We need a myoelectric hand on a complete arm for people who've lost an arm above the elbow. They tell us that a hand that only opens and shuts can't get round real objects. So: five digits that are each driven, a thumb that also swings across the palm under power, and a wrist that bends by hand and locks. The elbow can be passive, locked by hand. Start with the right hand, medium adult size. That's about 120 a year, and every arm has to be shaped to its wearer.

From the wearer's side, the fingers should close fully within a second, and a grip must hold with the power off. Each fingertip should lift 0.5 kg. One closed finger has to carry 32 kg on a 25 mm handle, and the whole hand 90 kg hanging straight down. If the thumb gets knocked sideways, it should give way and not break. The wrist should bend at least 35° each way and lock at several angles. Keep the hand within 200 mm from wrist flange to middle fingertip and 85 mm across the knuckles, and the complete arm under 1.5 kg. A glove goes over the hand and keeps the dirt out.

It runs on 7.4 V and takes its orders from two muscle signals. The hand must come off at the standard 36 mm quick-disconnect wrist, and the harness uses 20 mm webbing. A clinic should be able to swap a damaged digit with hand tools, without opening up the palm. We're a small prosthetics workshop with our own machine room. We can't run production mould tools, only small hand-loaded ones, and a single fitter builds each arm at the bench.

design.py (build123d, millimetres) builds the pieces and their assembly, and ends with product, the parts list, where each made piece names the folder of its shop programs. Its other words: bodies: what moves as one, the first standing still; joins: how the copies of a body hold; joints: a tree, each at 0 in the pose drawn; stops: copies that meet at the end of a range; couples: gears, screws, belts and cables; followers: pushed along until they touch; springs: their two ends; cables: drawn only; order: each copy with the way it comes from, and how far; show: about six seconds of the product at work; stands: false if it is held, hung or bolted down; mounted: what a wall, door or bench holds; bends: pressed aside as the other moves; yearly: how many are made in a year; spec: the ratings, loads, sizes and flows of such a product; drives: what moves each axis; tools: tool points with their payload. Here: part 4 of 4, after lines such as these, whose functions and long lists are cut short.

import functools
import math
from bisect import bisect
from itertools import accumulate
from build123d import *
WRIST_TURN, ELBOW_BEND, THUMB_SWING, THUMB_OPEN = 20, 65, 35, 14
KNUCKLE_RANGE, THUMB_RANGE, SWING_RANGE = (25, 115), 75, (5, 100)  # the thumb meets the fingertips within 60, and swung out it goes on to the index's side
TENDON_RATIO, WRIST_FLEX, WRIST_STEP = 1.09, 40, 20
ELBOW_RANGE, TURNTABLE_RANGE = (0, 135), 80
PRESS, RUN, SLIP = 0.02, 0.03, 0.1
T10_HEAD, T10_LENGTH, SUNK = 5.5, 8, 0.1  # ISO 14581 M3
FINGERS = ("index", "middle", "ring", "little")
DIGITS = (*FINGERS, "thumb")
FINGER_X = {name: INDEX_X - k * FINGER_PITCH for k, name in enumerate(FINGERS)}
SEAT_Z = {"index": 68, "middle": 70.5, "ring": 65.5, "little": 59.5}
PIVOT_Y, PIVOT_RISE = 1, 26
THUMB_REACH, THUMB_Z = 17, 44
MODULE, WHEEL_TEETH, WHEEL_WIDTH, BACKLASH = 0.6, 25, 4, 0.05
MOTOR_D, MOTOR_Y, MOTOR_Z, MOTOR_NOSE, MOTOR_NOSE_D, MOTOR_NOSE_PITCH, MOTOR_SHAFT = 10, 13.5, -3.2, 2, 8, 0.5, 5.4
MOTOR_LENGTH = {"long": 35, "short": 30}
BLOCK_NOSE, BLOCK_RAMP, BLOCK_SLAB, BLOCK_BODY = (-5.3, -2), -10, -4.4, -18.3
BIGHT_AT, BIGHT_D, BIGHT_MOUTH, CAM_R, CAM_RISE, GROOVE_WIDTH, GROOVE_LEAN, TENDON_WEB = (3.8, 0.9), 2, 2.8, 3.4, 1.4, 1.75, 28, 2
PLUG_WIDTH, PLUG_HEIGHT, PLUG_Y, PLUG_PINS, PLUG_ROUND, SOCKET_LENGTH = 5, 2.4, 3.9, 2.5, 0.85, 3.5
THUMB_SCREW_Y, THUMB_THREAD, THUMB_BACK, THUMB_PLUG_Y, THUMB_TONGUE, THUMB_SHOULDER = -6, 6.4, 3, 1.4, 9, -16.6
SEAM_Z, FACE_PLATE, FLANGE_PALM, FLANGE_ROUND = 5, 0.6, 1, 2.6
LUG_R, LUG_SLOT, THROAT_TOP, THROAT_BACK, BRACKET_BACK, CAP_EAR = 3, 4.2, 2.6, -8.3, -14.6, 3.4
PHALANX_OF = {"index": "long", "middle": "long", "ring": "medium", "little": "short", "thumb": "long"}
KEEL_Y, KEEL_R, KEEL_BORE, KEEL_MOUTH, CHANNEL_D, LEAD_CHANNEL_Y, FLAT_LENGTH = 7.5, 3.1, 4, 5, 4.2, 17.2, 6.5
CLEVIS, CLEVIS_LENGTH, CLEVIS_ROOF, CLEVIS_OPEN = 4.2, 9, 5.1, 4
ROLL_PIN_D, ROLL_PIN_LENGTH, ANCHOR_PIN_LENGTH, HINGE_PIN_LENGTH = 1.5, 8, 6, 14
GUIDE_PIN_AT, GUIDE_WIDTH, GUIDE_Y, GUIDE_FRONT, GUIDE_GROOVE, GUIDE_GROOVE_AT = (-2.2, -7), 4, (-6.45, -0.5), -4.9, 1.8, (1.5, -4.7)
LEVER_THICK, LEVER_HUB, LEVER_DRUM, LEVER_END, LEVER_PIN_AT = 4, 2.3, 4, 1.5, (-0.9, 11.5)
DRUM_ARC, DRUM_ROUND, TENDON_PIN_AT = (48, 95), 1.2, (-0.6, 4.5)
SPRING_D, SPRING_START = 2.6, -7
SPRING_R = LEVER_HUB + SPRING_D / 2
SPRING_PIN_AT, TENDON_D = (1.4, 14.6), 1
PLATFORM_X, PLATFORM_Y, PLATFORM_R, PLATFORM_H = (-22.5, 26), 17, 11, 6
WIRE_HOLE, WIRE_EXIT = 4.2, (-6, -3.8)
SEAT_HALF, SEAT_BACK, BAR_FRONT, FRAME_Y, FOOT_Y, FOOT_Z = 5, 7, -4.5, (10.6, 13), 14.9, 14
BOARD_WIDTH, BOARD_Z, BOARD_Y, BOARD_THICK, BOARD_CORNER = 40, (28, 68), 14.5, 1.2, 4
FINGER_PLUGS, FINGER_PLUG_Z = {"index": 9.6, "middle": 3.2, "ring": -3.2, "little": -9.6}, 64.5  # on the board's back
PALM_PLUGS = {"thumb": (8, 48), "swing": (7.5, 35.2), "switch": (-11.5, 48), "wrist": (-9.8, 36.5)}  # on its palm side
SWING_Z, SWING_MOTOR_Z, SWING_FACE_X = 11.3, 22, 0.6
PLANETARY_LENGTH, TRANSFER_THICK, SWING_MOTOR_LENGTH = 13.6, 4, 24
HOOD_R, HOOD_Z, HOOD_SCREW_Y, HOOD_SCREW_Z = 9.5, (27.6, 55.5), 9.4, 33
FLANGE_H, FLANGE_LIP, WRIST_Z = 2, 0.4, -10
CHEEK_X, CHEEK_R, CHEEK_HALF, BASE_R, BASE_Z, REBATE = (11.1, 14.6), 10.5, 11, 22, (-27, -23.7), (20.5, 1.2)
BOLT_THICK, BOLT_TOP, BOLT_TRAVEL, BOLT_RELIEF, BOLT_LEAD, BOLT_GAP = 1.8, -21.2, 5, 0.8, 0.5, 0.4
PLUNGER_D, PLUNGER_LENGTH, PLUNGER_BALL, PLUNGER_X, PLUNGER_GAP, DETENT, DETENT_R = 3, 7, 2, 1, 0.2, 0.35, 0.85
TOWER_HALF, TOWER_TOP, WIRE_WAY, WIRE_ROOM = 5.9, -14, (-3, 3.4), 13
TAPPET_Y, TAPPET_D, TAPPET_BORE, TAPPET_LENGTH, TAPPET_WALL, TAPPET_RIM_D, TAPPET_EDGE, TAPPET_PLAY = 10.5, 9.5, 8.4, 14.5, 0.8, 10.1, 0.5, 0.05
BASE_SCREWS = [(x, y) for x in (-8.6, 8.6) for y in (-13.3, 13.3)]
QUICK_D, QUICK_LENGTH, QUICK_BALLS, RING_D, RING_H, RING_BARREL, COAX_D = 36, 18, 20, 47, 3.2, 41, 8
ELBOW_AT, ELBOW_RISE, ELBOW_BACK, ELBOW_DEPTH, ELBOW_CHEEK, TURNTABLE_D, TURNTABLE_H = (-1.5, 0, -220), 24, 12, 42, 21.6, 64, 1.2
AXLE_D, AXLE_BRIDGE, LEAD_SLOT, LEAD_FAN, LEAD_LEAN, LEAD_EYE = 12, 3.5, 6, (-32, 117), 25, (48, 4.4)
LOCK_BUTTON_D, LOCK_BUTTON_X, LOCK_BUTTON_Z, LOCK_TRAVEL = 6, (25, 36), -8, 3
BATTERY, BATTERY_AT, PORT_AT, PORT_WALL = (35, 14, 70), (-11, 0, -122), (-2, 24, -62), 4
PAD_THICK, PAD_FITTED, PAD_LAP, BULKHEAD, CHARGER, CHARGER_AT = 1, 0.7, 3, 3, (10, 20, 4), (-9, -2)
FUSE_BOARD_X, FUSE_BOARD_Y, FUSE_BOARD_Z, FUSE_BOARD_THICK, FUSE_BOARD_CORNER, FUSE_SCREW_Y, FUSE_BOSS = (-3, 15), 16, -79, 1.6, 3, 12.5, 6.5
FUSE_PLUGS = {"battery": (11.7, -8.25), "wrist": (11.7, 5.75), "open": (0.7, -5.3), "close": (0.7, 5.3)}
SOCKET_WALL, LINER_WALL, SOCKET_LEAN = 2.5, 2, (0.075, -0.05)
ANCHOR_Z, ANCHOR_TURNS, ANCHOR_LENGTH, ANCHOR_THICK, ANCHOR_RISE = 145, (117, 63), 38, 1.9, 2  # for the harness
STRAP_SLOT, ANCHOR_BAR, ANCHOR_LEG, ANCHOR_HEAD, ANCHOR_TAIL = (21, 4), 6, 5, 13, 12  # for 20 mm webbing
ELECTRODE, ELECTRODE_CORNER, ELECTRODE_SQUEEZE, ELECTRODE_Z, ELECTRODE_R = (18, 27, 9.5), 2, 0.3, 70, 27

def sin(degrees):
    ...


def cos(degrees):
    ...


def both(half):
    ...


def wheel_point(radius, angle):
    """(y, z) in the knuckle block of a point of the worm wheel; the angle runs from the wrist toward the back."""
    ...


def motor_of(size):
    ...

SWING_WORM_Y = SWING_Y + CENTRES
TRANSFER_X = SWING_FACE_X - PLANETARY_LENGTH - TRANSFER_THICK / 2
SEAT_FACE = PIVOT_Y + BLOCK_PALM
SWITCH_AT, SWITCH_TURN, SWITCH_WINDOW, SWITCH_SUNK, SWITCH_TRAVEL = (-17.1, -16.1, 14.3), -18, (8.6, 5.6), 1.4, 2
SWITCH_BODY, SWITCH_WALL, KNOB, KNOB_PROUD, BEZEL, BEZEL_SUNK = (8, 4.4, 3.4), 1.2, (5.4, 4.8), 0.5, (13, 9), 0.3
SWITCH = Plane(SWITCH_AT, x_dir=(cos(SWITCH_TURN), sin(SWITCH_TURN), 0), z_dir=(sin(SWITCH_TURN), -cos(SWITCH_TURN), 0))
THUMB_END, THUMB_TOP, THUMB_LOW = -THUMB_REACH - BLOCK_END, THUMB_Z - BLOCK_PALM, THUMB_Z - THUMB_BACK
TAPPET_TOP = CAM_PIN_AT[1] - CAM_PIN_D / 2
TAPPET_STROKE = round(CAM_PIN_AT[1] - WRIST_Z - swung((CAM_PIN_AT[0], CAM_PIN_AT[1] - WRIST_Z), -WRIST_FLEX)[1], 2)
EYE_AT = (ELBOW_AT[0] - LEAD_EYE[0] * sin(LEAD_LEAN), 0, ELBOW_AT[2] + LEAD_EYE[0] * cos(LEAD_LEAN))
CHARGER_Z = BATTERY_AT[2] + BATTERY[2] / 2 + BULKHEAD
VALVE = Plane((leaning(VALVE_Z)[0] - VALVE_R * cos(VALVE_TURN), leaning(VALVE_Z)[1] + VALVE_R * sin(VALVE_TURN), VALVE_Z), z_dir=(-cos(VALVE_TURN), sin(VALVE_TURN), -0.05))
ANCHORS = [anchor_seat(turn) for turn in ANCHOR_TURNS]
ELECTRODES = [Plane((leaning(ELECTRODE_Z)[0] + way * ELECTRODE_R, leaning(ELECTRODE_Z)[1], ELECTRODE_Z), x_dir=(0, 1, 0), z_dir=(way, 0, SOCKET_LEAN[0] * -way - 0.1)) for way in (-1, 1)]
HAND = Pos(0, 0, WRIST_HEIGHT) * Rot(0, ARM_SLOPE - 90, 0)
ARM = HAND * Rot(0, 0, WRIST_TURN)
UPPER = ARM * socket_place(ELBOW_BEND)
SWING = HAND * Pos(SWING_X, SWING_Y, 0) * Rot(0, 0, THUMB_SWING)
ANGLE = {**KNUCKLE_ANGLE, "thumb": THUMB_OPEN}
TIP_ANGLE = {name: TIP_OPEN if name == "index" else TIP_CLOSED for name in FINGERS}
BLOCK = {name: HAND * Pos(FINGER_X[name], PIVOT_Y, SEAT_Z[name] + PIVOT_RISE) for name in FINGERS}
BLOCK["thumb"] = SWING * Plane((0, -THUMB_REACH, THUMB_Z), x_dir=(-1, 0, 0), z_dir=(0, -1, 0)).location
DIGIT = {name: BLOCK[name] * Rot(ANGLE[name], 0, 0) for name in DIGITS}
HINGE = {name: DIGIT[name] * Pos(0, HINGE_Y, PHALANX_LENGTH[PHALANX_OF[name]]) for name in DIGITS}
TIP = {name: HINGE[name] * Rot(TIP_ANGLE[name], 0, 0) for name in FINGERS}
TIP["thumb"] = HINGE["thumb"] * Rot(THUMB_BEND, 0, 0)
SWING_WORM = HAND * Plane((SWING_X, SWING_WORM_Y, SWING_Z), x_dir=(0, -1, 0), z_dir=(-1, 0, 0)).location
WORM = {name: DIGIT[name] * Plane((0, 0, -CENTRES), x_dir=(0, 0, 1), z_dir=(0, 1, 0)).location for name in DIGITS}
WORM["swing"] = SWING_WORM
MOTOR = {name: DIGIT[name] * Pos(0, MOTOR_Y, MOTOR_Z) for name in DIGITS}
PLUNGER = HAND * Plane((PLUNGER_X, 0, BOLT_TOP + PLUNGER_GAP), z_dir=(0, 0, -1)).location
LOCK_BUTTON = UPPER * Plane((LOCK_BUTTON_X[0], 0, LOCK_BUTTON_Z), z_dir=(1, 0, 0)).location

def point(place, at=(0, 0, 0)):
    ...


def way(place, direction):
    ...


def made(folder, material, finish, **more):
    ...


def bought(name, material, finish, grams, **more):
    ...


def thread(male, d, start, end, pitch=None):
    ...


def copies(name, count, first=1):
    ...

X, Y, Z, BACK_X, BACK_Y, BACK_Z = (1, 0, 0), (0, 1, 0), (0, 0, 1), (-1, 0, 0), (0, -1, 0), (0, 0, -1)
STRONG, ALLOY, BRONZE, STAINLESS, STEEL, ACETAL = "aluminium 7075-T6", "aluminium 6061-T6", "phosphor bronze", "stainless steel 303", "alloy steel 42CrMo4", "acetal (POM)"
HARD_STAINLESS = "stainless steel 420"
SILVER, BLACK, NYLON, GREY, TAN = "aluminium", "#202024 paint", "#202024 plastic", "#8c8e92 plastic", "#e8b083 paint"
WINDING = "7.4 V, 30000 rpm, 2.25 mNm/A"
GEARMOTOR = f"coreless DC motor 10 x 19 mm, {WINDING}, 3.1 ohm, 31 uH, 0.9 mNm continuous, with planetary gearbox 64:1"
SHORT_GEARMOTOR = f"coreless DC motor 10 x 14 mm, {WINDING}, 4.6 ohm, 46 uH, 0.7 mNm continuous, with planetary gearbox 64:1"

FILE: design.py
SWING_GEARMOTOR = f"coreless DC motor 10 x 24 mm, {WINDING}, 2 ohm, 20 uH, 1.5 mNm continuous, with transfer and planetary gearbox 64:1"
ELBOW_UNIT = "passive prosthetic elbow with lock and friction turntable, 64 mm"
QUICK_UNIT = "quick disconnect wrist unit 36 mm with ratchet and 4-pole coaxial slip ring plug"
T10 = bought("ISO 14581 M3x8 countersunk screw T10, thread lock patch", "stainless steel 304", "stainless steel", 0.5, threads=[thread(True, 3, [0, 0, 1.5 - T10_HEAD / 2], [0, 0, -T10_LENGTH])])
ROLL_PIN = bought("ISO 8752 spring pin 1.5x8", "stainless spring steel 301", "stainless steel", 0.07)
RETURN_SPRING = bought("extension spring 2.6 x 0.4, free length 20, 0.5 N/mm", "stainless spring steel 301", "blackened steel", 0.3, flexible=True)
NOSE_THREAD = [thread(True, MOTOR_NOSE_D, [0, 0, 0], [0, 0, -MOTOR_NOSE], MOTOR_NOSE_PITCH)]

pieces = {
    "Socket": made("socket", "PA12", TAN),
    "Harness anchor": made("harness_anchor", "stainless steel 316", "stainless steel"),
    "Anchor insert": {"bought": "INSERT M4x4"},
    "Anchor screw": {"bought": "ISO7380 M4x6", "finish": "stainless steel"},
    "Inner socket": made("inner_socket", "PA12", "#d99a78 paint"),
    "Valve": bought("one-way suction vent, 14 mm, push to release", "ABS", NYLON, 3),
    "Electrode": bought("myoelectric electrode 27 x 18 x 9.5 in a soft frame for suction sockets, 4.8 to 8.4 V, with sensitivity trimmer", "silicone", GREY, 4.5),  # only its frame is silicone
    "Turntable": bought(ELBOW_UNIT, ALLOY, "stainless steel", 45),
    "Elbow ball": bought(ELBOW_UNIT, "PA6-GF30", "#dfa670 plastic", 215),
    "Elbow friction screw": bought(ELBOW_UNIT, STAINLESS, "stainless steel", 2),
    "Elbow lock button": bought(ELBOW_UNIT, STAINLESS, "stainless steel", 3),
    "Elbow yoke": bought(ELBOW_UNIT, STAINLESS, "stainless steel", 62),
    "Forearm": made("forearm", "PA12", TAN),
    "Battery": bought("lithium polymer battery 7.4 V 1.3 Ah with protection circuit, thermistor, pull tab and plug", "ABS", NYLON, 70),
    "Battery pad": bought("self-adhesive foam end cap 1 mm", "foam", GREY, 0.1),
    "Charger": bought("potted charger module for 2 lithium cells, 9 to 24 V in, 8.4 V 0.5 A out, with fuse, reverse-polarity diode and thermistor input", "ABS", NYLON, 2),
    "Fuse board": made("fuse_board", "FR4", "green plastic"),
    "Fuse board insert": {"bought": "INSERT M2x4"},
    "Fuse board screw": {"bought": "ISO4762 M2x5"},
    "Battery hatch": made("battery_hatch", "PA12", TAN),
    "Hatch insert": {"bought": "INSERT M2.5x4"},
    "Hatch screw": {"bought": "ISO10642 M2.5x8"},
    "Charge port": {"bought": "JACK 5.5x2.1"},
    "Charge port nut": {"bought": "ISO4035 M8x1"},
    "Lamination ring": bought(QUICK_UNIT, ALLOY, SILVER, 30),
    "Quick disconnect insert": bought(QUICK_UNIT, ALLOY, "stainless steel", 62, threads=[thread(False, 2.5, [x, y, 0], [x, y, -7]) for x, y in BASE_SCREWS]),
    "Wrist base": made("wrist_base", STRONG, SILVER),
    "Base screw": {"bought": "ISO4762 M2.5x8"},
    "Lock slider": made("lock_slider", STEEL, "nickel"),
    "Detent plunger": bought("spring plunger 3 x 7, press-in, 3 N", STAINLESS, "stainless steel", 0.25),
    "Detent ball": bought("spring plunger 3 x 7, press-in, 3 N", HARD_STAINLESS, "stainless steel", 0.03),
    "Wrist spring": made("wrist_spring", "spring steel", "steel"),
    "Tappet": made("tappet", BRONZE, "bronze"),
    "Cam pin": bought("ISO 8734 hardened dowel pin 3x20", HARD_STAINLESS, "stainless steel", 1.1),
    "Wrist pin": {"bought": "ISO2338 5x8"},
    "Wrist sleeve": made("wrist_sleeve", "silicone", "#0c0c10 plastic"),
    "Wrist support": made("wrist_support", STEEL, "nickel"),
    "Cable grommet": made("cable_grommet", ACETAL, "white plastic"),
    "Pivot bush": made("pivot_bush", BRONZE, "bronze"),
    "Foot screw": {"bought": "ISO10642 M2.5x12"},
    "Platform": made("platform", STRONG, SILVER),
    "Foot dowel": {"bought": "ISO2338 2x10"},
    "Chassis": made("chassis", STRONG, SILVER),
    "Swing stop pin": bought("ISO 8734 hardened dowel pin 3x10", HARD_STAINLESS, "stainless steel", 0.55),
    "Control board": made("control_board", "FR4", "green plastic"),
    "Board screw": {"bought": "ISO4762 M2x5"},
    "Palm cover": made("palm_cover", "PA12", NYLON),
    "Palm screw": T10,
    "Power switch": bought("slide switch SPST 12 V 0.3 A", "PA6", NYLON, 0.3),
    "Switch knob": bought("slide switch SPST 12 V 0.3 A", "PA6", NYLON, 0.02),
    "Back cover": made("back_cover", "PA12", NYLON),
    "Back screw": {"bought": "ISO10642 M2.5x8"},
    "Side screw": {"bought": "ISO10642 M2x6"},
    "Swing gearmotor": bought(SWING_GEARMOTOR, STAINLESS, "steel", 23, threads=[thread(False, 2, [TRANSFER_X - SWING_FACE_X, 0, PLATFORM_H - SWING_Z], [TRANSFER_X - SWING_FACE_X, 0, PLATFORM_H - SWING_Z + 5])]),
    "Swing gearmotor shaft": bought(SWING_GEARMOTOR, HARD_STAINLESS, "steel", 0.2),
    "Swing worm shaft": made("swing_worm_shaft", HARD_STAINLESS, "stainless steel"),
    "Platform screw": {"bought": "ISO10642 M2x10"},
    "Swing cover": made("swing_cover", "PA12", NYLON),
    "Cover insert": {"bought": "INSERT M2x4"},
    "Spigot": made("spigot", HARD_STAINLESS, "stainless steel"),
    "Slip ring clutch": bought("tolerance ring 10 x 11 x 4, slips at 1.3 N m", "stainless spring steel 301", "stainless steel", 0.2),
    "Swing wheel": made("swing_wheel", BRONZE, "bronze"),
    "Thumb carrier": made("thumb_carrier", STRONG, SILVER),
    "Carrier pin": {**ROLL_PIN, "bought": "ISO 8752 spring pin 2x10", "grams": 0.16},
    "Top bearing inner ring": {"bought": "BEARING 684"},
    "Top bearing outer ring": {"bought": "BEARING 684"},
    "Carrier shroud": made("carrier_shroud", "PA12", GREY),
    "Shroud screw": {"bought": "ISO10642 M2x6"},
    "Side plate": made("side_plate", "PA12", GREY),
    "Knuckle block": made("knuckle_block", STRONG, SILVER),
    "Thumb block": made("thumb_block", STRONG, SILVER),
    "Digit screw": T10,
    "Digit plug": bought("2-pole pin plug, 2 mm pitch, 2 A", "PA6", NYLON, 0.1),
    "Digit socket": bought("2-pole socket, 2 mm pitch, 2 A", "PA6", NYLON, 0.1),
    "Worm wheel": made("worm_wheel", BRONZE, "bronze"),
    "Wheel pin": bought("ISO 8748 heavy-duty coiled spring pin 2x10", HARD_STAINLESS, "stainless steel", 0.19),  # 3.5 kN in double shear, against 1.8 kN under 32 kg
    "Spindle": {"bought": "ISO2338 3x16"},
    "Gear bracket": made("gear_bracket", STRONG, SILVER),
    "Worm bush": made("worm_bush", BRONZE, "bronze"),
    "Wide worm bush": made("wide_worm_bush", BRONZE, "bronze"),
    "Worm": made("worm", STEEL, "steel"),
    "Worm shaft": made("worm_shaft", HARD_STAINLESS, "stainless steel"),
    "Mitre gear": bought("mitre bevel gear, module 0.4, 16 teeth, case-hardened 58 HRC, D-bore 2.5 F8", "case-hardening steel 16MnCr5", "steel", 0.4),
    "Gearmotor": bought(GEARMOTOR, STAINLESS, "steel", 17, threads=NOSE_THREAD),
    "Gearmotor shaft": bought(GEARMOTOR, HARD_STAINLESS, "steel", 0.2),
    "Short gearmotor": bought(SHORT_GEARMOTOR, STAINLESS, "steel", 15, threads=NOSE_THREAD),
    "Short gearmotor shaft": bought(SHORT_GEARMOTOR, HARD_STAINLESS, "steel", 0.2),
    "Knuckle cap": made("knuckle_cap", "PA12", NYLON),
    "Long phalanx": made("long_phalanx", STRONG, BLACK),
    "Medium phalanx": made("medium_phalanx", STRONG, BLACK),
    "Short phalanx": made("short_phalanx", STRONG, BLACK),
    "Phalanx screw": {"bought": "ISO4762 M2x6", "finish": "blackened steel"},
    "Hinge pin": {"bought": "ISO2338 3x14"},
    "Tendon guide": made("tendon_guide", "PA12", "white plastic"),
    "Guide pin": ROLL_PIN,
    "Link pin": ROLL_PIN,
    "Spring pin": ROLL_PIN,
    "Spring anchor": {**ROLL_PIN, "bought": "ISO 8752 spring pin 1.5x6"},
    "Tendon lever": made("tendon_lever", STRONG, "black anodised aluminium"),
    "Tendon pin": {**ROLL_PIN, "bought": "ISO 8750 coiled spring pin 1.5x4", "grams": 0.04},
    "Lever pin": ROLL_PIN,
    "Index return spring": RETURN_SPRING,
    "Return spring": RETURN_SPRING,
    "Long fingertip": made("long_fingertip", "PA12", NYLON),
    "Short fingertip": made("short_fingertip", "PA12", NYLON),
    "Index finger cover": made("long_tip_cover", "rubber EPDM", "#ddd5c6 plastic"),
    "Long finger cover": made("long_tip_cover", "rubber EPDM", NYLON),
    "Short finger cover": made("short_tip_cover", "rubber EPDM", NYLON),
    "Thumb link": made("thumb_link", STRONG, BLACK),
    "Thumb tip": made("thumb_tip", "PA12", NYLON),
    "Thumb tip screw": {"bought": "ISO4762 M2x6", "finish": "stainless steel"},
}

NUMBER = {name: k + 1 for k, name in enumerate(DIGITS)}
BLOCK_OF = {**dict(zip(FINGERS, copies("Knuckle block", 4))), "thumb": "Thumb block-1"}
PHALANX = {"index": "Long phalanx-1", "middle": "Long phalanx-2", "ring": "Medium phalanx-1", "little": "Short phalanx-1", "thumb": "Long phalanx-3"}
MOTOR_OF = {"index": "Gearmotor-1", "middle": "Gearmotor-2", "ring": "Gearmotor-3", "little": "Short gearmotor-1", "thumb": "Gearmotor-4"}
SHAFT_OF = {name: motor.replace("-", " shaft-") for name, motor in MOTOR_OF.items()}
FINGERTIP = dict(zip(FINGERS, [*copies("Long fingertip", 3), "Short fingertip-1"]))
COVER_OF = dict(zip(FINGERS, ["Index finger cover-1", *copies("Long finger cover", 2), "Short finger cover-1"]))
SPRING_OF = dict(zip(FINGERS, ["Index return spring-1", *copies("Return spring", 3)]))
TAPPETS = dict(zip(("palm tappet", "back tappet"), both(TAPPET_Y)))
ROOT_OF = {name: "thumb base" if name == "thumb" else "palm" for name in DIGITS}


def of(name, piece):
    return f"{piece}-{NUMBER[name]}"


def pair(name, piece):
    return copies(piece, 2, 2 * NUMBER[name] - 1)


def motor_mitre(name):
    return f"Mitre gear-{NUMBER[name] + len(DIGITS)}"


def hinge(name, on, moves, place, axis, at=(0, 0, 0), **more):
    return {"name": name, "type": "hinge", "on": on, "moves": moves, "at": point(place, at), "axis": way(place, axis), **more}


def slide(name, on, moves, place, axis, at, **more):
    return {**hinge(name, on, moves, place, axis, at, **more), "type": "slide"}


def put(what, place=None, *moves, **more):
    """One step of the order. Each move is a direction in the frame of place and a distance, from the seat outward."""
    step = {"put": [what] if isinstance(what, str) else what, **more}
    if len(moves) == 1:
        step.update({"from": way(place, Vector(moves[0][0]).normalized()), "travel": moves[0][1]})
    elif moves:
        step["path"] = [way(place, Vector(direction).normalized() * distance) for direction, distance in moves]
    return step


def group(name, *steps):
    return {"group": name, "steps": list(steps)}


bodies = {
    "upper arm": ["Socket-1", *copies("Harness anchor", 2), *copies("Anchor insert", 6), *copies("Anchor screw", 6), "Inner socket-1", "Valve-1", *copies("Electrode", 2), "Turntable-1"],
    "elbow": ["Elbow ball-1", "Elbow friction screw-1"],
    "elbow button": ["Elbow lock button-1"],
    "forearm": ["Elbow yoke-1", "Forearm-1", "Battery-1", *copies("Battery pad", 2), "Charger-1", "Fuse board-1", *copies("Fuse board insert", 2), *copies("Fuse board screw", 2),
                "Battery hatch-1", *copies("Hatch insert", 2), *copies("Hatch screw", 2), "Charge port-1", "Charge port nut-1", "Lamination ring-1"],
    "wrist": ["Quick disconnect insert-1", "Wrist base-1", *copies("Base screw", 4), "Detent plunger-1", *copies("Wrist pin", 2), "Cable grommet-2", "Wrist sleeve-1"],
    "palm tappet": ["Tappet-1", "Wrist spring-1"],
    "back tappet": ["Tappet-2", "Wrist spring-2"],
    "lock": ["Lock slider-1"],
    "detent": ["Detent ball-1"],
    "palm": ["Wrist support-1", "Cable grommet-1", *copies("Cam pin", 2), *copies("Pivot bush", 3), *copies("Foot screw", 4), "Platform-1", *copies("Foot dowel", 2), "Chassis-1", "Swing stop pin-1", "Control board-1", *copies("Board screw", 3), "Palm cover-1", "Palm screw-1", "Power switch-1",
             "Back cover-1", *copies("Back screw", 2), "Side screw-1", "Swing gearmotor-1", *copies("Platform screw", 2), "Swing cover-1", "Cover insert-1", "Worm bush-6", "Wide worm bush-6", "Top bearing outer ring-1"],
    "switch": ["Switch knob-1"],
    "swing worm": ["Swing gearmotor shaft-1", "Swing worm shaft-1", "Worm-6"],
    "thumb base": ["Spigot-1", "Slip ring clutch-1", "Swing wheel-1", "Thumb carrier-1", "Carrier pin-1", "Top bearing inner ring-1", "Carrier shroud-1", "Shroud screw-1", "Side plate-1"],
}
joins = [
    ["Inner socket-1", "Socket-1", "glue"], ["Valve-1", "Socket-1", "glue"], ["Valve-1", "Inner socket-1", "glue"], *[[c, "Inner socket-1", "snap"] for c in copies("Electrode", 2)],
    ["Turntable-1", "Socket-1", "glue"], ["Elbow yoke-1", "Forearm-1", "glue"], ["Lamination ring-1", "Forearm-1", "glue"],
    *[[c, "Forearm-1", "press"] for c in (*copies("Hatch insert", 2), *copies("Fuse board insert", 2))], *[[c, "Socket-1", "press"] for c in copies("Anchor insert", 6)],
    ["Cover insert-1", "Swing cover-1", "press"],  # all inserts are knurled, and melted in hot
    *[[c, "Battery-1", "glue"] for c in copies("Battery pad", 2)], ["Charger-1", "Forearm-1", "glue"],
    ["Wrist sleeve-1", "Wrist base-1", "press"], ["Cable grommet-1", "Wrist support-1", "press"], ["Cable grommet-2", "Wrist base-1", "press"],
    ["Detent plunger-1", "Wrist base-1", "press"], *[[c, "Wrist base-1", "press"] for c in copies("Wrist pin", 2)],
    *[[c, "Wrist support-1", "press"] for c in (*copies("Pivot bush", 2), *copies("Cam pin", 2))], *[[c, "Platform-1", "press"] for c in ("Pivot bush-3", "Worm bush-6", "Wide worm bush-6", *copies("Foot dowel", 2))],
    ["Power switch-1", "Palm cover-1", "glue"], ["Side plate-1", "Carrier shroud-1", "glue"],
    ["Top bearing outer ring-1", "Chassis-1", "press"], ["Swing stop pin-1", "Chassis-1", "glue"],
    ["Worm-6", "Swing worm shaft-1", "press"], ["Carrier pin-1", "Spigot-1", "press"], ["Link pin-1", PHALANX["thumb"], "press"],
    ["Slip ring clutch-1", "Spigot-1", "press"], ["Swing wheel-1", "Slip ring clutch-1", "press"],  # slips when the wearer pushes the thumb aside
]
joints = [
    hinge("turntable", "upper arm", "elbow", UPPER, Z, range=both(TURNTABLE_RANGE), holds_by=["Turntable-1", "Elbow ball-1"]),
    slide("elbow lock", "elbow", "elbow button", LOCK_BUTTON, BACK_Z, (0, 0, 0), range=[0, LOCK_TRAVEL], holds_by=["Elbow lock button-1", "Elbow ball-1"]),
    hinge("elbow", "elbow", "forearm", ARM, Y, ELBOW_AT, range=[a - ELBOW_BEND for a in ELBOW_RANGE], after={"elbow lock": LOCK_TRAVEL}, holds_by=["Elbow ball-1", "Elbow yoke-1"]),
    hinge("wrist turn", "forearm", "wrist", HAND, Z, (0, 0, BASE_Z[0]), holds_by=["Lamination ring-1", "Quick disconnect insert-1"]),  # a full turn releases the hand
    slide("wrist lock", "wrist", "lock", HAND, BACK_X, (0, 0, BOLT_TOP), range=[0, BOLT_TRAVEL], holds_by=["Detent ball-1", "Lock slider-1"]),
    slide("detent", "wrist", "detent", PLUNGER, BACK_Z, (0, 0, 0), range=[0, DETENT]),
    *[slide(name, "wrist", name, HAND, BACK_Z, (0, y, TAPPET_TOP), range=[0, TAPPET_STROKE]) for name, y in TAPPETS.items()],
    hinge("wrist flexion", "wrist", "palm", HAND, X, (0, 0, WRIST_Z), range=both(WRIST_FLEX), after={"wrist lock": BOLT_TRAVEL}, holds_by=["Lock slider-1", "Wrist support-1"]),
    slide("on off", "palm", "switch", HAND * SWITCH.location, BACK_X, (0, 0, 0), range=[0, SWITCH_TRAVEL], holds_by=["Switch knob-1", "Power switch-1"]),
    hinge("thumb swing", "palm", "thumb base", SWING, Z, (0, 0, SWING_Z), range=[a - THUMB_SWING for a in SWING_RANGE]),
    hinge("swing worm", "palm", "swing worm", SWING_WORM, BACK_Z),
]
stops = [
    *[{"joint": "elbow lock", "at": at, "between": ["Elbow lock button-1", "Elbow ball-1"]} for at in (0, LOCK_TRAVEL)],
    *[{"joint": name, "at": 0, "between": [bodies[name][0], "Wrist base-1"]} for name in TAPPETS],
    *[{"joint": "wrist lock", "at": at, "between": ["Lock slider-1", "Wrist base-1"]} for at in (0, BOLT_TRAVEL)],
    *[{"joint": "wrist flexion", "at": at, "between": ["Wrist support-1", "Wrist base-1"]} for at in both(WRIST_FLEX)],
    *[{"joint": "thumb swing", "at": at - THUMB_SWING, "between": ["Thumb carrier-1", "Swing stop pin-1"]} for at in SWING_RANGE],
    *[{"joint": "on off", "at": at, "between": ["Switch knob-1", "Power switch-1"]} for at in (0, SWITCH_TRAVEL)],
]
couples = [{"follows": "swing worm", "drive": "thumb swing", "ratio": WHEEL_TEETH, "between": ["Worm-6", "Swing wheel-1"]}]
springs = [{"copy": copy, "from": ["wrist", point(HAND, (0, y, BASE_Z[0]))], "to": [name, point(HAND, (0, y, TAPPET_TOP - TAPPET_WALL))]} for copy, (name, y) in zip(copies("Wrist spring", 2), TAPPETS.items())]
followers = [{"joint": "detent", "between": ["Detent ball-1", "Lock slider-1"], "toward": -1}, *[{"joint": name, "between": [bodies[name][0], pin], "toward": -1} for name, pin in zip(TAPPETS, copies("Cam pin", 2))]]

# 64:1 gearhead, 1:1 mitres and 25:1 worm make 1600:1 at 20 % efficiency: 112 degrees a second, and 0.98 N m at a mean current of 1.36 A; the thumb's 1.67 A give 1.2.
# The processor holds that mean by the width of 100 kHz pulses. With the windings' 10 microseconds the ripple peaks under 2 A, where the bridges' own limit would cut in.
# The rated torque is the motor's continuous one; a stall lasts a fraction of a second. It puts 370 MPa on the case-hardened mitres' roots at most.
# The worm locks itself, so a grip holds without current. There are no encoders: a drive runs until it stalls on the object or its stop.
# The closing thumb is switched off by its run time; its hard stop lies 27 degrees further on.
# Their throats bear on a line: 560 MPa on the flank at a finger's stall, and 620 at the thumb's. 32 kg on a 25 mm handle in one closed finger are 6.8 N m: 910 N on the mesh, and 310 MPa at a tooth's root.
# With 90 kg on the hand each harness anchor takes 448 N: 105 MPa in its bar at most, and 7.5 MPa on the nylon round its inserts.
HANDLE_AT = 22  # along the phalanx, where a 25 mm handle lies in the crook
SPEED = 112
TORQUE = {**dict.fromkeys(FINGERS, {"rated": 0.29, "peak": 0.98}), "little": {"rated": 0.22, "peak": 0.98}, "thumb": {"rated": 0.29, "peak": 1.2}, "swing": {"rated": 0.48, "peak": 0.98}}
drives = [{"joint": "thumb swing", "by": ["Swing gearmotor-1", "Swing gearmotor shaft-1"], **TORQUE["swing"], "speed": SPEED}]

for n in DIGITS:
    knuckle, link = f"{n} knuckle", f"{n} phalanx"
    bodies[ROOT_OF[n]] += [BLOCK_OF[n], *[of(n, p) for p in ("Digit screw", "Digit plug", "Digit socket", "Worm wheel")], *pair(n, "Wheel pin")]
    bodies[link] = [PHALANX[n], MOTOR_OF[n], *[of(n, p) for p in ("Gear bracket", "Spindle", "Knuckle cap", "Hinge pin", "Worm bush", "Wide worm bush")], *pair(n, "Phalanx screw")]
    bodies[f"{n} worm"] = [of(n, p) for p in ("Worm", "Worm shaft", "Mitre gear")]
    bodies[f"{n} motor"] = [SHAFT_OF[n], motor_mitre(n)]
    joins += [*[[pin, BLOCK_OF[n], "press"] for pin in pair(n, "Wheel pin")], *[[of(n, bush), of(n, "Gear bracket"), "press"] for bush in ("Worm bush", "Wide worm bush")],
              [of(n, "Spindle"), of(n, "Gear bracket"), "glue"],  # pushed in dry, and wetted with retaining compound for the last 4 mm, so none reaches the wheel
              [of(n, "Hinge pin"), PHALANX[n], "press"], [of(n, "Worm"), of(n, "Worm shaft"), "press"],
              [of(n, "Mitre gear"), of(n, "Worm shaft"), "glue"], [motor_mitre(n), SHAFT_OF[n], "glue"],  # the flats drive, and retaining compound keeps the gears on
              [of(n, "Digit plug"), BLOCK_OF[n], "glue"], [of(n, "Digit socket"), "Thumb carrier-1" if n == "thumb" else "Chassis-1", "glue"]]
    joints += [hinge(knuckle, ROOT_OF[n], link, BLOCK[n], X, range=[0, THUMB_RANGE] if n == "thumb" else [a - ANGLE[n] for a in KNUCKLE_RANGE]),
               hinge(f"{n} worm", link, f"{n} worm", WORM[n], Z), hinge(f"{n} motor", link, f"{n} motor", MOTOR[n], Z)]
    couples += [{"follows": f"{n} worm", "drive": knuckle, "ratio": WHEEL_TEETH, "between": [of(n, "Worm"), of(n, "Worm wheel")]},
                {"follows": f"{n} motor", "drive": f"{n} worm", "ratio": 1, "between": [motor_mitre(n), of(n, "Mitre gear")]}]
    stops.append({"joint": knuckle, "at": 0 if n == "thumb" else KNUCKLE_RANGE[0] - ANGLE[n], "between": [of(n, "Gear bracket"), BLOCK_OF[n]]})
    drives.append({"joint": knuckle, "by": [MOTOR_OF[n], SHAFT_OF[n]], **TORQUE[n], "speed": SPEED})
bodies["thumb phalanx"] += ["Thumb link-1", "Link pin-1", "Thumb tip-1", *copies("Thumb tip screw", 2)]

for n in FINGERS:
    link, tip = f"{n} phalanx", f"{n} tip"
    bodies[link] += [SPRING_OF[n], *[of(n, p) for p in ("Tendon guide", "Guide pin", "Spring pin")]]
    bodies[tip] = [FINGERTIP[n], COVER_OF[n], *[of(n, p) for p in ("Spring anchor", "Tendon lever", "Tendon pin", "Lever pin")]]
    joins += [[of(n, "Guide pin"), PHALANX[n], "press"], [of(n, "Spring pin"), PHALANX[n], "press"], [of(n, "Spring anchor"), FINGERTIP[n], "press"], [of(n, "Lever pin"), of(n, "Tendon lever"), "press"],
              [of(n, "Lever pin"), FINGERTIP[n], "press"], [of(n, "Tendon pin"), of(n, "Tendon lever"), "press"], [COVER_OF[n], FINGERTIP[n], "snap"]]
    joints.append(hinge(f"{n} middle joint", link, tip, HINGE[n], X, range=[round(TENDON_RATIO * (a - ANGLE[n]), 2) for a in KNUCKLE_RANGE]))
    stops.append({"joint": f"{n} knuckle", "at": KNUCKLE_RANGE[1] - ANGLE[n], "between": [PHALANX[n], of(n, "Worm wheel")]})
    couples.append({"follows": f"{n} middle joint", "drive": f"{n} knuckle", "ratio": TENDON_RATIO, "cable": True})  # true within 3 degrees; the cord only pulls, so a knock folds the tip
    springs.append({"copy": SPRING_OF[n], "from": [link, point(HINGE[n], (0, SPRING_R, SPRING_START))], "to": [tip, point(TIP[n], (0, *SPRING_PIN_AT))]})


def cable(d, finish, *runs):
    """Each run is a body, a frame and the points in that frame."""
    points = [(body, Vector(point(place, at))) for body, place, *ats in runs for at in ats]
    heading = lambda k: (points[min(k + 1, len(points) - 1)][1] - points[max(k - 1, 0)][1]).normalized()
    return {"d": d, "finish": finish, "through": [[body, [round(v, 3) for v in at], [round(v, 4) for v in heading(k)]] for k, (body, at) in enumerate(points)]}


def tendon(n, s):
    """One strand of a doubled cord: from the cross hole in the worm wheel, over the cam, along the keel, through the guide and round the drum to its eye on the lever's pin.
    The cord is 1 mm braided polyethylene of 1 kN, pre-stretched, and both eyes are spliced on a jig to the finger's length, so nothing is knotted or set."""
    lie, x, (pin_y, pin_z), (guide_x, guide_y) = TENDON_D / 2 + 0.05, s * (TENDON_WEB + TENDON_D) / 2, TENDON_PIN_AT, GUIDE_GROOVE_AT
    cam = [(x, (CAM_R + lie) * cos(a), CAM_RISE + (CAM_R + lie) * sin(a)) for a in range(10, 100, 27) if a < ANGLE[n] - 10]
    drum = [(x, -(LEVER_DRUM + lie) * sin(a), (LEVER_DRUM + lie) * cos(a)) for a in (90, 70, 50) if a + TIP_ANGLE[n] < 95]
    eye = [(x, pin_y - (ROLL_PIN_D / 2 + lie) * cos(a), pin_z + (ROLL_PIN_D / 2 + lie) * sin(a)) for a in range(60, 360, 60)]
    return cable(TENDON_D, "#d8d2b8 plastic", ("palm", BLOCK[n], (0, *BIGHT_AT), (0.7 * x, BIGHT_AT[0], BIGHT_AT[1] + 0.3), *cam), (f"{n} phalanx", DIGIT[n], (s * lie, 6.2, SEAM_Z + 1)),
                 (f"{n} phalanx", HINGE[n], (0.85 * s * guide_x, guide_y, -CLEVIS_LENGTH), (s * guide_x, guide_y, GUIDE_FRONT)), (f"{n} tip", TIP[n], *drum, (x, pin_y - 2.2, pin_z), *eye))


def motor_lead(n, s):
    """From the motor's back, along its channel, round the bracket and down the block to the plug. In an open digit its slack lies under the cap."""
    end, plug = MOTOR_Z + MOTOR_LENGTH[motor_of(PHALANX_OF[n])], THUMB_PLUG_Y if n == "thumb" else PLUG_Y
    slack = [(9, -5.5), (7.5, -9.3), (4.5, -10), (2.5, -7.5), (1, -4.5)] if ANGLE[n] < 90 else [(3, -4.3)]
    return cable(LEAD_D, LEAD_FINISH[s], (f"{n} phalanx", DIGIT[n], (s, MOTOR_Y + 2, end + 0.3), (0.5 * s, 17.4, end + 0.9), (0.4 * s, 18.9, end - 1.2), (0.4 * s, 18.9, 6), (0.8 * s, 19.2, -1.5), (2.4 * s, 19, -4), (5.2 * s, 16.4, -4.3),
                                      (5.95 * s, 12, -4.3), *[(5.95 * s, y, z) for y, z in slack]),
                 (ROOT_OF[n], BLOCK[n], *[(5.95 * s, *wheel_point(LUG_R + 1.1, a)) for a in range(110, -10, -35) if a < ANGLE[n] + 10], (5.95 * s, -3.2, -6), (5.7 * s, -3.7, -10), (5.2 * s, -2.7, -15), (4.6 * s, -1.2, -17.5),
                  (3.6 * s, plug - 0.6, -17.8), (s, plug, BLOCK_BODY + 0.3)))

def seat_lead(n, s):
    """From a finger's socket to its plug on the board's back."""
    x, z, to, y = FINGER_X[n] + s, SEAT_Z[n] + SEAT_HALF - 2, FINGER_PLUGS[n] + s / 2, BOARD_Y + BOARD_THICK + 1.5
    rise = BOARD_Z[1] + (3 if n in ("index", "little") else 5)
    turn = [(x + 5, 10.5, z + 2), (-19 + s, 14, rise - 0.5 - s / 2)] if n == "little" else []
    return cable(LEAD_D, LEAD_FINISH[s], ("palm", HAND, (x, PIVOT_Y + PLUG_Y + PLUG_HEIGHT / 2 + 0.3, z), (x, 8.6, z), *turn, ((x + 3 * to) / 4 if n == "little" else (x + to) / 2, y - 1, rise + 0.5), (to, y, BOARD_Z[1] + 1.5), (to, y, FINGER_PLUG_Z + 2)))


def to_palm_plug(name, offset):
    x, z = PALM_PLUGS[name]
    return (x + offset, 6, z), (x + offset, BOARD_Y - 1, z)


def to_fuse_plug(name, offset, rise):
    x, y = FUSE_PLUGS[name]
    return [(x, y + offset, FUSE_BOARD_Z + FUSE_BOARD_THICK + z) for z in (rise, 1)]


LEAD_D, LEAD_FINISH = 0.6, {-1: "black rubber", 1: "#b02018 plastic"}
RING_END = BASE_Z[0] - QUICK_LENGTH - SLIP - 6
CORES = [(1.2, LEAD_FINISH[1], 0, 0.65, -3.75), (0.8, "white plastic", -0.85, 0, -1.25), (0.8, "#2050a0 plastic", 0.85, 0, 1.25), (1.2, LEAD_FINISH[-1], 0, -0.65, 3.75)]  # plus, open, close, minus

# Rails, drivers and inputs
#   PACK   6 to 8.4 V: protected 7.4 V battery > two short leads > J1 of the fuse board > its resettable fuse F1, which holds 3 A without end and a stall for some seconds
#   VBAT   PACK behind that fuse, 5.4 A with five digits stalled, during which the swing is kept off: J2 of the fuse board > slip ring plug of the wrist > two cores through the flexion axis > J1 and fuse F1 of the hand's board
#   VM     VBAT behind the MOSFET switch Q1, which the on/off switch (J2) gates; switching off cuts all six drives, and the worms hold
#   +3V3   regulator U5 from VM, 60 mA: processor with radio U4, inertial sensor U6, battery monitor U7
#   low battery       U7 reads VM; under 6.8 V the sounder BZ1 warns, and under 6.4 V the hand only opens
#   index, middle     driver U1, J3, J4 > digit socket and plug > two leads round the knuckle > gearmotor; 1.36 A mean, read at the shunt in the middle of each pulse; the bridge trips at 2 A
#   ring, little      driver U2, J5, J6, likewise
#   thumb, its swing  driver U3, J7 > slack loop > socket in the carrier, 1.67 A mean; J8 > swing gearmotor
#   electrodes        each from VBAT by a resettable 50 mA fuse of its own (fuse board F2 > J3, F3 > J4) > elbow; its signal > 1 kohm > slip ring plug > J1 of the hand's board > divider > the processor's converter
#   charge port       charger module > the battery's protection circuit, with a third lead for its thermistor. There are no brakes, encoders or fans.
cables = [
    *[tendon(n, s) for n in FINGERS for s in (-1, 1)],
    *[motor_lead(n, s) for n in DIGITS for s in (-1, 1)],
    *[seat_lead(n, s) for n in FINGERS for s in (-1, 1)],
    *[cable(LEAD_D, LEAD_FINISH[s], ("thumb base", SWING, (s, THUMB_END + SOCKET_LENGTH + 0.3, THUMB_Z - THUMB_PLUG_Y), (s, HOOD_R + 0.5, THUMB_Z - THUMB_PLUG_Y)),
            ("palm", HAND, (5.5 + s / 2, 3.5, 46 + s), (5, 2 + s / 2, 51 + s), *to_palm_plug("thumb", -s / 2))) for s in (-1, 1)],
    *[cable(LEAD_D, LEAD_FINISH[s], ("palm", HAND, (SWING_FACE_X - PLANETARY_LENGTH + SWING_MOTOR_LENGTH - 1, SWING_WORM_Y + s, SWING_MOTOR_Z + 4), (9.5, SWING_WORM_Y + s, 31), *to_palm_plug("swing", s / 2))) for s in (-1, 1)],
    *[cable(LEAD_D, LEAD_FINISH[s], ("palm", HAND * SWITCH.location, *[(s / 2, 0, -SWITCH_SUNK - SWITCH_BODY[2] - z) for z in (0.3, 1.4)]), ("palm", HAND, (-14.6 + s / 2, -9.4, 17), (-13 + s / 2, -8.5, 23), (-13.5 + s / 2, -4, 40), *to_palm_plug("switch", s / 2))) for s in (-1, 1)],
    *[cable(d, finish, ("wrist", HAND, *[(WIRE_WAY[0] + x, WIRE_WAY[1] + y, z) for z in (BASE_Z[0] - 3 + d / 2, BASE_Z[0], TOWER_TOP - 1, TOWER_TOP + 0.5)]),
            ("palm", HAND, (x, y, -FLANGE_H - 1), (x, y, -0.5), (x - 2.5, y - 1.6, 3.2), (x + WIRE_EXIT[0], y + WIRE_EXIT[1], 8), (x + WIRE_EXIT[0] - 1, y + WIRE_EXIT[1], 29), *to_palm_plug("wrist", pin))) for d, finish, x, y, pin in CORES],
    *[cable(1.6, LEAD_FINISH[s], ("forearm", ARM, (BATTERY_AT[0] + 2, BATTERY[0] / 2 + 0.9, BATTERY_AT[2] + 2 * s), (1, 19, BATTERY_AT[2] + 2 * s), (11, 13, BATTERY_AT[2] + 2 * s - 4), (15, 3 + 2 * s, BATTERY_AT[2] + 6),
                                   (17.5, 1.25 * s, CHARGER_Z - 8), (18.2, 1.25 * s, -62), (15, 1.25 * s - 4, -56.5), *to_fuse_plug("battery", 1.25 * s, 16))) for s in (-1, 1)],
    *[cable(d, finish, ("forearm", ARM, (-2, 0.8 * pin, RING_END - d / 2), (-3, 0.8 * pin, -57), (1, 1 + 0.8 * pin, -61), (5, 3 + pin, -57.5), (9, 5 + pin, -56.5), *to_fuse_plug("wrist", pin, 16))) for d, finish, _, _, pin in CORES],
    *[cable(1.2, LEAD_FINISH[s], ("forearm", ARM, (PORT_AT[0], PORT_AT[1] - 13.6, PORT_AT[2] + 1.5 * s), (PORT_AT[0] - 3, 6 - s, PORT_AT[2] + s - 2), (CHARGER_AT[0], CHARGER_AT[1] - 4 - 1.5 * s, CHARGER_Z + 12),
                                   (CHARGER_AT[0], CHARGER_AT[1] - 4 - 1.5 * s, CHARGER_Z + CHARGER[2] + 0.6))) for s in (-1, 1)],
    *[cable(1.2, LEAD_FINISH.get(s, "white plastic"), ("forearm", ARM, (CHARGER_AT[0] + CHARGER[0] / 2 + 0.6, 3 + 1.5 * s, CHARGER_Z + 2), (2, 4 + 1.5 * s, CHARGER_Z + 1.5), (9, 8 + 1.5 * s, BATTERY_AT[2] + 32), (11, 12 + 1.5 * s, BATTERY_AT[2] + 16),
                                                      (1, 19, BATTERY_AT[2] + 7 + 1.5 * s), (BATTERY_AT[0] + 2, BATTERY[0] / 2 + 0.7, BATTERY_AT[2] + 7 + 1.5 * s))) for s in (-1, 0, 1)],
    *[cable(1.8, GREY, ("upper arm", UPPER * at.location, (0, -s * (ELECTRODE[1] / 2 + 0.9), 6)), ("upper arm", UPPER, (s * 30 + 3, -3 - 6 * (s < 0), 36), (s * 20 + 1, -1, 19), (s * 2, s, 8), (0, s, 0)),
            ("elbow", UPPER, (-1, s, -9), (-ELBOW_BACK * 0.7, s, -ELBOW_RISE * 0.8)),
            ("forearm", ARM, *[(ELBOW_AT[0] - along * sin(LEAD_LEAN), s, ELBOW_AT[2] + along * cos(LEAD_LEAN)) for along in (7, 30)], (EYE_AT[0], s, EYE_AT[2] - 2), (EYE_AT[0], s, EYE_AT[2] + 2), (EYE_AT[0] + 7, 2 * s, EYE_AT[2] + 10),
             (2, 5 * s, EYE_AT[2] + 11), (8, 7 * s, -150), (5, 8 * s, -108), (7, 18.5 * s, CHARGER_Z - 3), (7, 18.5 * s, -74), (4, 12.5 * s, -67.5),
             *to_fuse_plug(name, 0, 4.5))) for s, at, name in zip((-1, 1), ELECTRODES, ("open", "close"))],
]


def digit_steps(n):
    """A digit is built and tested on the bench, from its bracket outward. A finger's tendon is threaded through its wheel first, and drawn up the keel as the phalanx goes on."""
    at, side = DIGIT[n], (X, 20)
    return [
        group(f"{n} block", put(BLOCK_OF[n]), put(of(n, "Digit plug"), BLOCK[n], (BACK_Z, 10))),
        group(f"{n} gearmotor", put([MOTOR_OF[n], SHAFT_OF[n]]), put(motor_mitre(n), at, (BACK_Z, 10))),
        group(n, put(of(n, "Gear bracket")), put(of(n, "Worm bush"), at, (Y, 2.6), (BACK_Z, 10)), put(of(n, "Wide worm bush"), at, (BACK_Y, 2.6), (BACK_Z, 10)),
              put(of(n, "Worm"), at, (BACK_Z, 12)), put(of(n, "Worm shaft"), at, (Y, 25)), put(of(n, "Mitre gear"), at, (Y, 15)),
              put(of(n, "Worm wheel"), at, (Z, 20)), put(f"@{n} block", at, (BACK_Y, 25)), put(pair(n, "Wheel pin"), at, side),
              put(f"@{n} gearmotor", at, (Z, 25)), put(of(n, "Knuckle cap"), at, (Y, 35)), put(of(n, "Spindle"), at, side), put(PHALANX[n], at, (Z, 40)), put(pair(n, "Phalanx screw"), at, (Z, 55)),
              *([put("Thumb link-1", HINGE[n], (Z, 20)), put("Thumb tip-1", TIP[n], (Z, 35)), put(copies("Thumb tip screw", 2), at, side), put(["Link pin-1", of(n, "Hinge pin")], at, side)] if n == "thumb" else
                [put(of(n, "Tendon guide"), at, (BACK_Y, 10)), put(of(n, "Guide pin"), at, side)])),
    ]


def finger_steps(n):
    return [*digit_steps(n), put(f"@{n}", HAND, (Z, 40)), put(of(n, "Digit screw"), HAND, (BACK_Y, 70)),
            group(f"{n} lever", put(of(n, "Tendon lever")), put(of(n, "Tendon pin"), TIP[n], (X, 10))),
            group(f"{n} tip", put(FINGERTIP[n]), put(f"@{n} lever", TIP[n], (BACK_Z, 20)), put(SPRING_OF[n], TIP[n], ((0, 1, -1), 25)),
                  put([of(n, "Spring anchor"), of(n, "Lever pin")], TIP[n], (X, 15)), put(COVER_OF[n], TIP[n], (Z, 30))),
            put(f"@{n} tip", TIP[n], (Z if n == "index" else (0, 0.87, 0.5), 30)), put([of(n, "Hinge pin"), of(n, "Spring pin")], HAND, (X, 20))]  # the last pin goes through the spring's free eye


# Every screw in metal and the gearheads' noses go in with thread lock. Each drive is run in on the bench under rising load, washed and greased.
order = [
    put("Platform-1"),
    put("Pivot bush-3", HAND, (Z, 10)), put("Wide worm bush-6", HAND, (X, 2.6), (Z, 10)), put("Worm bush-6", HAND, (BACK_X, 2.6), (Z, 10)), put(copies("Foot dowel", 2), HAND, (BACK_Z, 15)),
    group("thumb post", put("Spigot-1"), put("Slip ring clutch-1", HAND, (Z, 20)), put("Swing wheel-1", HAND, (Z, 20)), put("Thumb carrier-1", HAND, (Z, 20)), put("Carrier pin-1", SWING, (X, 15))),
    put("@thumb post", HAND, (Z, 20)), put("Worm-6", HAND, (Y, 15)),
    put("Swing worm shaft-1", HAND, (BACK_X, 25)), put(["Swing gearmotor-1", "Swing gearmotor shaft-1"], HAND, (BACK_X, 30)),
    group("swing cover", put("Swing cover-1"), put("Cover insert-1", HAND, (BACK_Z, 10))),
    put("@swing cover", HAND, (BACK_Y, 30)), put(copies("Platform screw", 2), HAND, (BACK_Z, 15)),
    group("shroud", put("Carrier shroud-1"), put("Side plate-1", SWING, (BACK_X, 10))),
    put("@shroud", HAND, (Z, 45)), put(["Shroud screw-1", "Digit socket-5"], SWING, (Y, 15)),
    *digit_steps("thumb"), put("@thumb", SWING, (BACK_Y, 30)), put("Digit screw-5", SWING, (Y, 15)),
    group("chassis", put("Chassis-1"), put(["Top bearing inner ring-1", "Top bearing outer ring-1"], HAND, (BACK_Z, 10), (BACK_Y, 20)), put([*copies("Digit socket", 4), "Swing stop pin-1"], HAND, (Z, 25))),
    put("@chassis", HAND, (Z, 70)),
    group("wrist support", put("Wrist support-1"), put("Pivot bush-1", HAND, (BACK_X, 10)), put("Pivot bush-2", HAND, (X, 10)), put(copies("Cam pin", 2), HAND, (X, 40)), put("Cable grommet-1", HAND, (Z, 10))),
    put("@wrist support", HAND, (BACK_Z, 15)), put(copies("Foot screw", 4), HAND, (BACK_Z, 30)),
    group("wrist", put("Wrist base-1"), put("Lock slider-1", HAND, (BACK_Z, 15)), put(["Detent plunger-1", "Detent ball-1"], HAND, (Z, 20)), put("Cable grommet-2", HAND, (Z, 20)),
          put(copies("Tappet", 2), HAND, (BACK_Z, 25)), put(copies("Wrist spring", 2), HAND, (BACK_Z, 25)),
          put(["Quick disconnect insert-1", "Lamination ring-1"], HAND, (BACK_Z, 10)), put(copies("Base screw", 4), HAND, (Z, 30))),
    put("@wrist", HAND, (BACK_Z, 30)), put("Wrist pin-1", HAND, (BACK_X, 20)), put("Wrist pin-2", HAND, (X, 20)),
    # The insert's four cores go up bare through both grommets. In the open palm they are crimped into their plug, which goes onto the board before it is screwed down.
    put("Control board-1", HAND, (Y, 15)), put(copies("Board screw", 3), HAND, (Y, 15)),
    group("palm cover", put("Palm cover-1"), put(["Power switch-1", "Switch knob-1"], HAND * SWITCH.location, (Z, 10))),
    put("@palm cover", HAND, (BACK_Y, 5), (BACK_X, 50)), put("Palm screw-1", HAND, (BACK_Y, 15)),
    *[step for n in FINGERS[::-1] for step in finger_steps(n)],
    put("Back cover-1", HAND, (Y, 40)), put(copies("Back screw", 2), HAND, (Y, 20)), put("Side screw-1", HAND, (BACK_X, 15)),
    put("Wrist sleeve-1", HAND, (BACK_Z, 55)),
    group("forearm", put("Forearm-1"), put("Charger-1", ARM, (Z, 60)), put(copies("Fuse board insert", 2), ARM, (Z, 60)), put("Fuse board-1", ARM, (Z, 60)), put(copies("Fuse board screw", 2), ARM, (Z, 60)),
          put(copies("Hatch insert", 2), ARM, (Y, 25)), put("Charge port-1", ARM, (Y, 20)), put("Charge port nut-1", ARM, (BACK_Y, 10), (Z, 55)),
          put(["Elbow yoke-1", "Elbow ball-1", "Elbow friction screw-1", "Elbow lock button-1", "Turntable-1"], ARM, (BACK_Z, 90))),
    put("@forearm", HAND, (BACK_Z, 40)),  # the four leads are plugged onto the fuse board through the open wrist, before the ring is bonded in
    group("socket", put("Socket-1"),
          *[put(what, UPPER * seat.location, (Z, 15)) for k, seat in enumerate(ANCHORS) for what in (copies("Anchor insert", 3, 3 * k + 1), f"Harness anchor-{k + 1}", copies("Anchor screw", 3, 3 * k + 1))],
          put("Inner socket-1", UPPER, ((*SOCKET_LEAN, 1), 230)), put("Valve-1", UPPER * VALVE.location, (Z, 20)),
          *[put(c, UPPER, (-at.z_dir, 20), ((*SOCKET_LEAN, 1), 200)) for c, at in zip(copies("Electrode", 2), ELECTRODES)]),  # they come out the same way, to be trimmed
    put("@socket", UPPER, (Z, 30)),
    group("battery", put("Battery-1"), put("Battery pad-1", ARM, (Z, 10)), put("Battery pad-2", ARM, (BACK_Z, 10))),
    put("@battery", ARM, (Y, 60)), put("Battery hatch-1", ARM, (Y, 25)), put(copies("Hatch screw", 2), ARM, (Y, 30)),
]

OPEN = {f"{n} knuckle": KNUCKLE_RANGE[0] - ANGLE[n] for n in FINGERS}
show = [
    {"move": {**OPEN, "thumb swing": SWING_RANGE[1] - THUMB_SWING, "wrist lock": BOLT_TRAVEL, "elbow lock": LOCK_TRAVEL}, "seconds": 1},
    {"move": {"elbow": 25, "turntable": 15, "wrist turn": 35, "wrist flexion": -WRIST_STEP, "thumb swing": -10}, "seconds": 1.2},
    {"move": {**{f"{n} knuckle": 62 - ANGLE[n] for n in FINGERS}, "thumb knuckle": 14}, "seconds": 0.8},
    {"move": {"elbow": -20, "turntable": -10, "wrist turn": -30, "wrist flexion": WRIST_STEP}, "seconds": 1.2},
    {"move": {**{f"{n} knuckle": 100 - ANGLE[n] for n in FINGERS}, "thumb swing": SWING_RANGE[1] - THUMB_SWING, "thumb knuckle": 0, "wrist flexion": 0}, "seconds": 1},
    {"move": {"thumb knuckle": 45, "wrist lock": 0}, "seconds": 0.6},
    {"move": {**{f"{n} knuckle": 0 for n in DIGITS}, "thumb swing": 0, "elbow": 0, "turntable": 0, "wrist turn": 0}, "seconds": 1.2},
    {"move": {"elbow lock": 0}, "seconds": 0.2},
]

product = {
    "name": "Bionic prosthetic hand",
    "yearly": 120,  # of this size and side; each arm is built for its wearer
    "pieces": pieces,
    "bodies": bodies,
    "joins": joins,
    "joints": joints,
    "stops": stops,
    "couples": couples,
    "followers": followers,
    "springs": springs,
    "bends": [["Wrist sleeve-1", other] for other in ("Wrist support-1", "Platform-1", "Palm cover-1", "Back cover-1", *copies("Foot screw", 4), *copies("Platform screw", 2), "Spigot-1", "Pivot bush-3", "Swing cover-1")],
    "cables": cables,
    "order": order,
    "show": show,
    "drives": drives,
    "tools": [{"on": FINGERTIP[n], "at": point(TIP[n], (0, 0, 20)), "payload_kg": 0.5} for n in FINGERS],  # what the motors lift; the worms hold the static loads below
    "stands": False,
    "mounted": ["Socket-1"],
    "spec": {
        "grams": 1330,
        "volts": 7.4,
        "loads": [
            {"on": PHALANX["middle"], "newtons": 314, "way": way(HAND, Z), "at": point(DIGIT["middle"], (0, KEEL_Y - KEEL_R, HANDLE_AT))},
            {"on": "Chassis-1", "newtons": 883, "way": way(HAND, Z), "at": point(HAND, (0, SEAT_FACE, SEAT_Z["ring"]))},
            *[{"on": copy, "newtons": 448, "way": way(UPPER * seat.location, Y), "at": point(UPPER * seat.location, (0, -ANCHOR_BAR, ANCHOR_THICK / 2))} for copy, seat in zip(copies("Harness anchor", 2), ANCHORS)],
        ],
    },
}
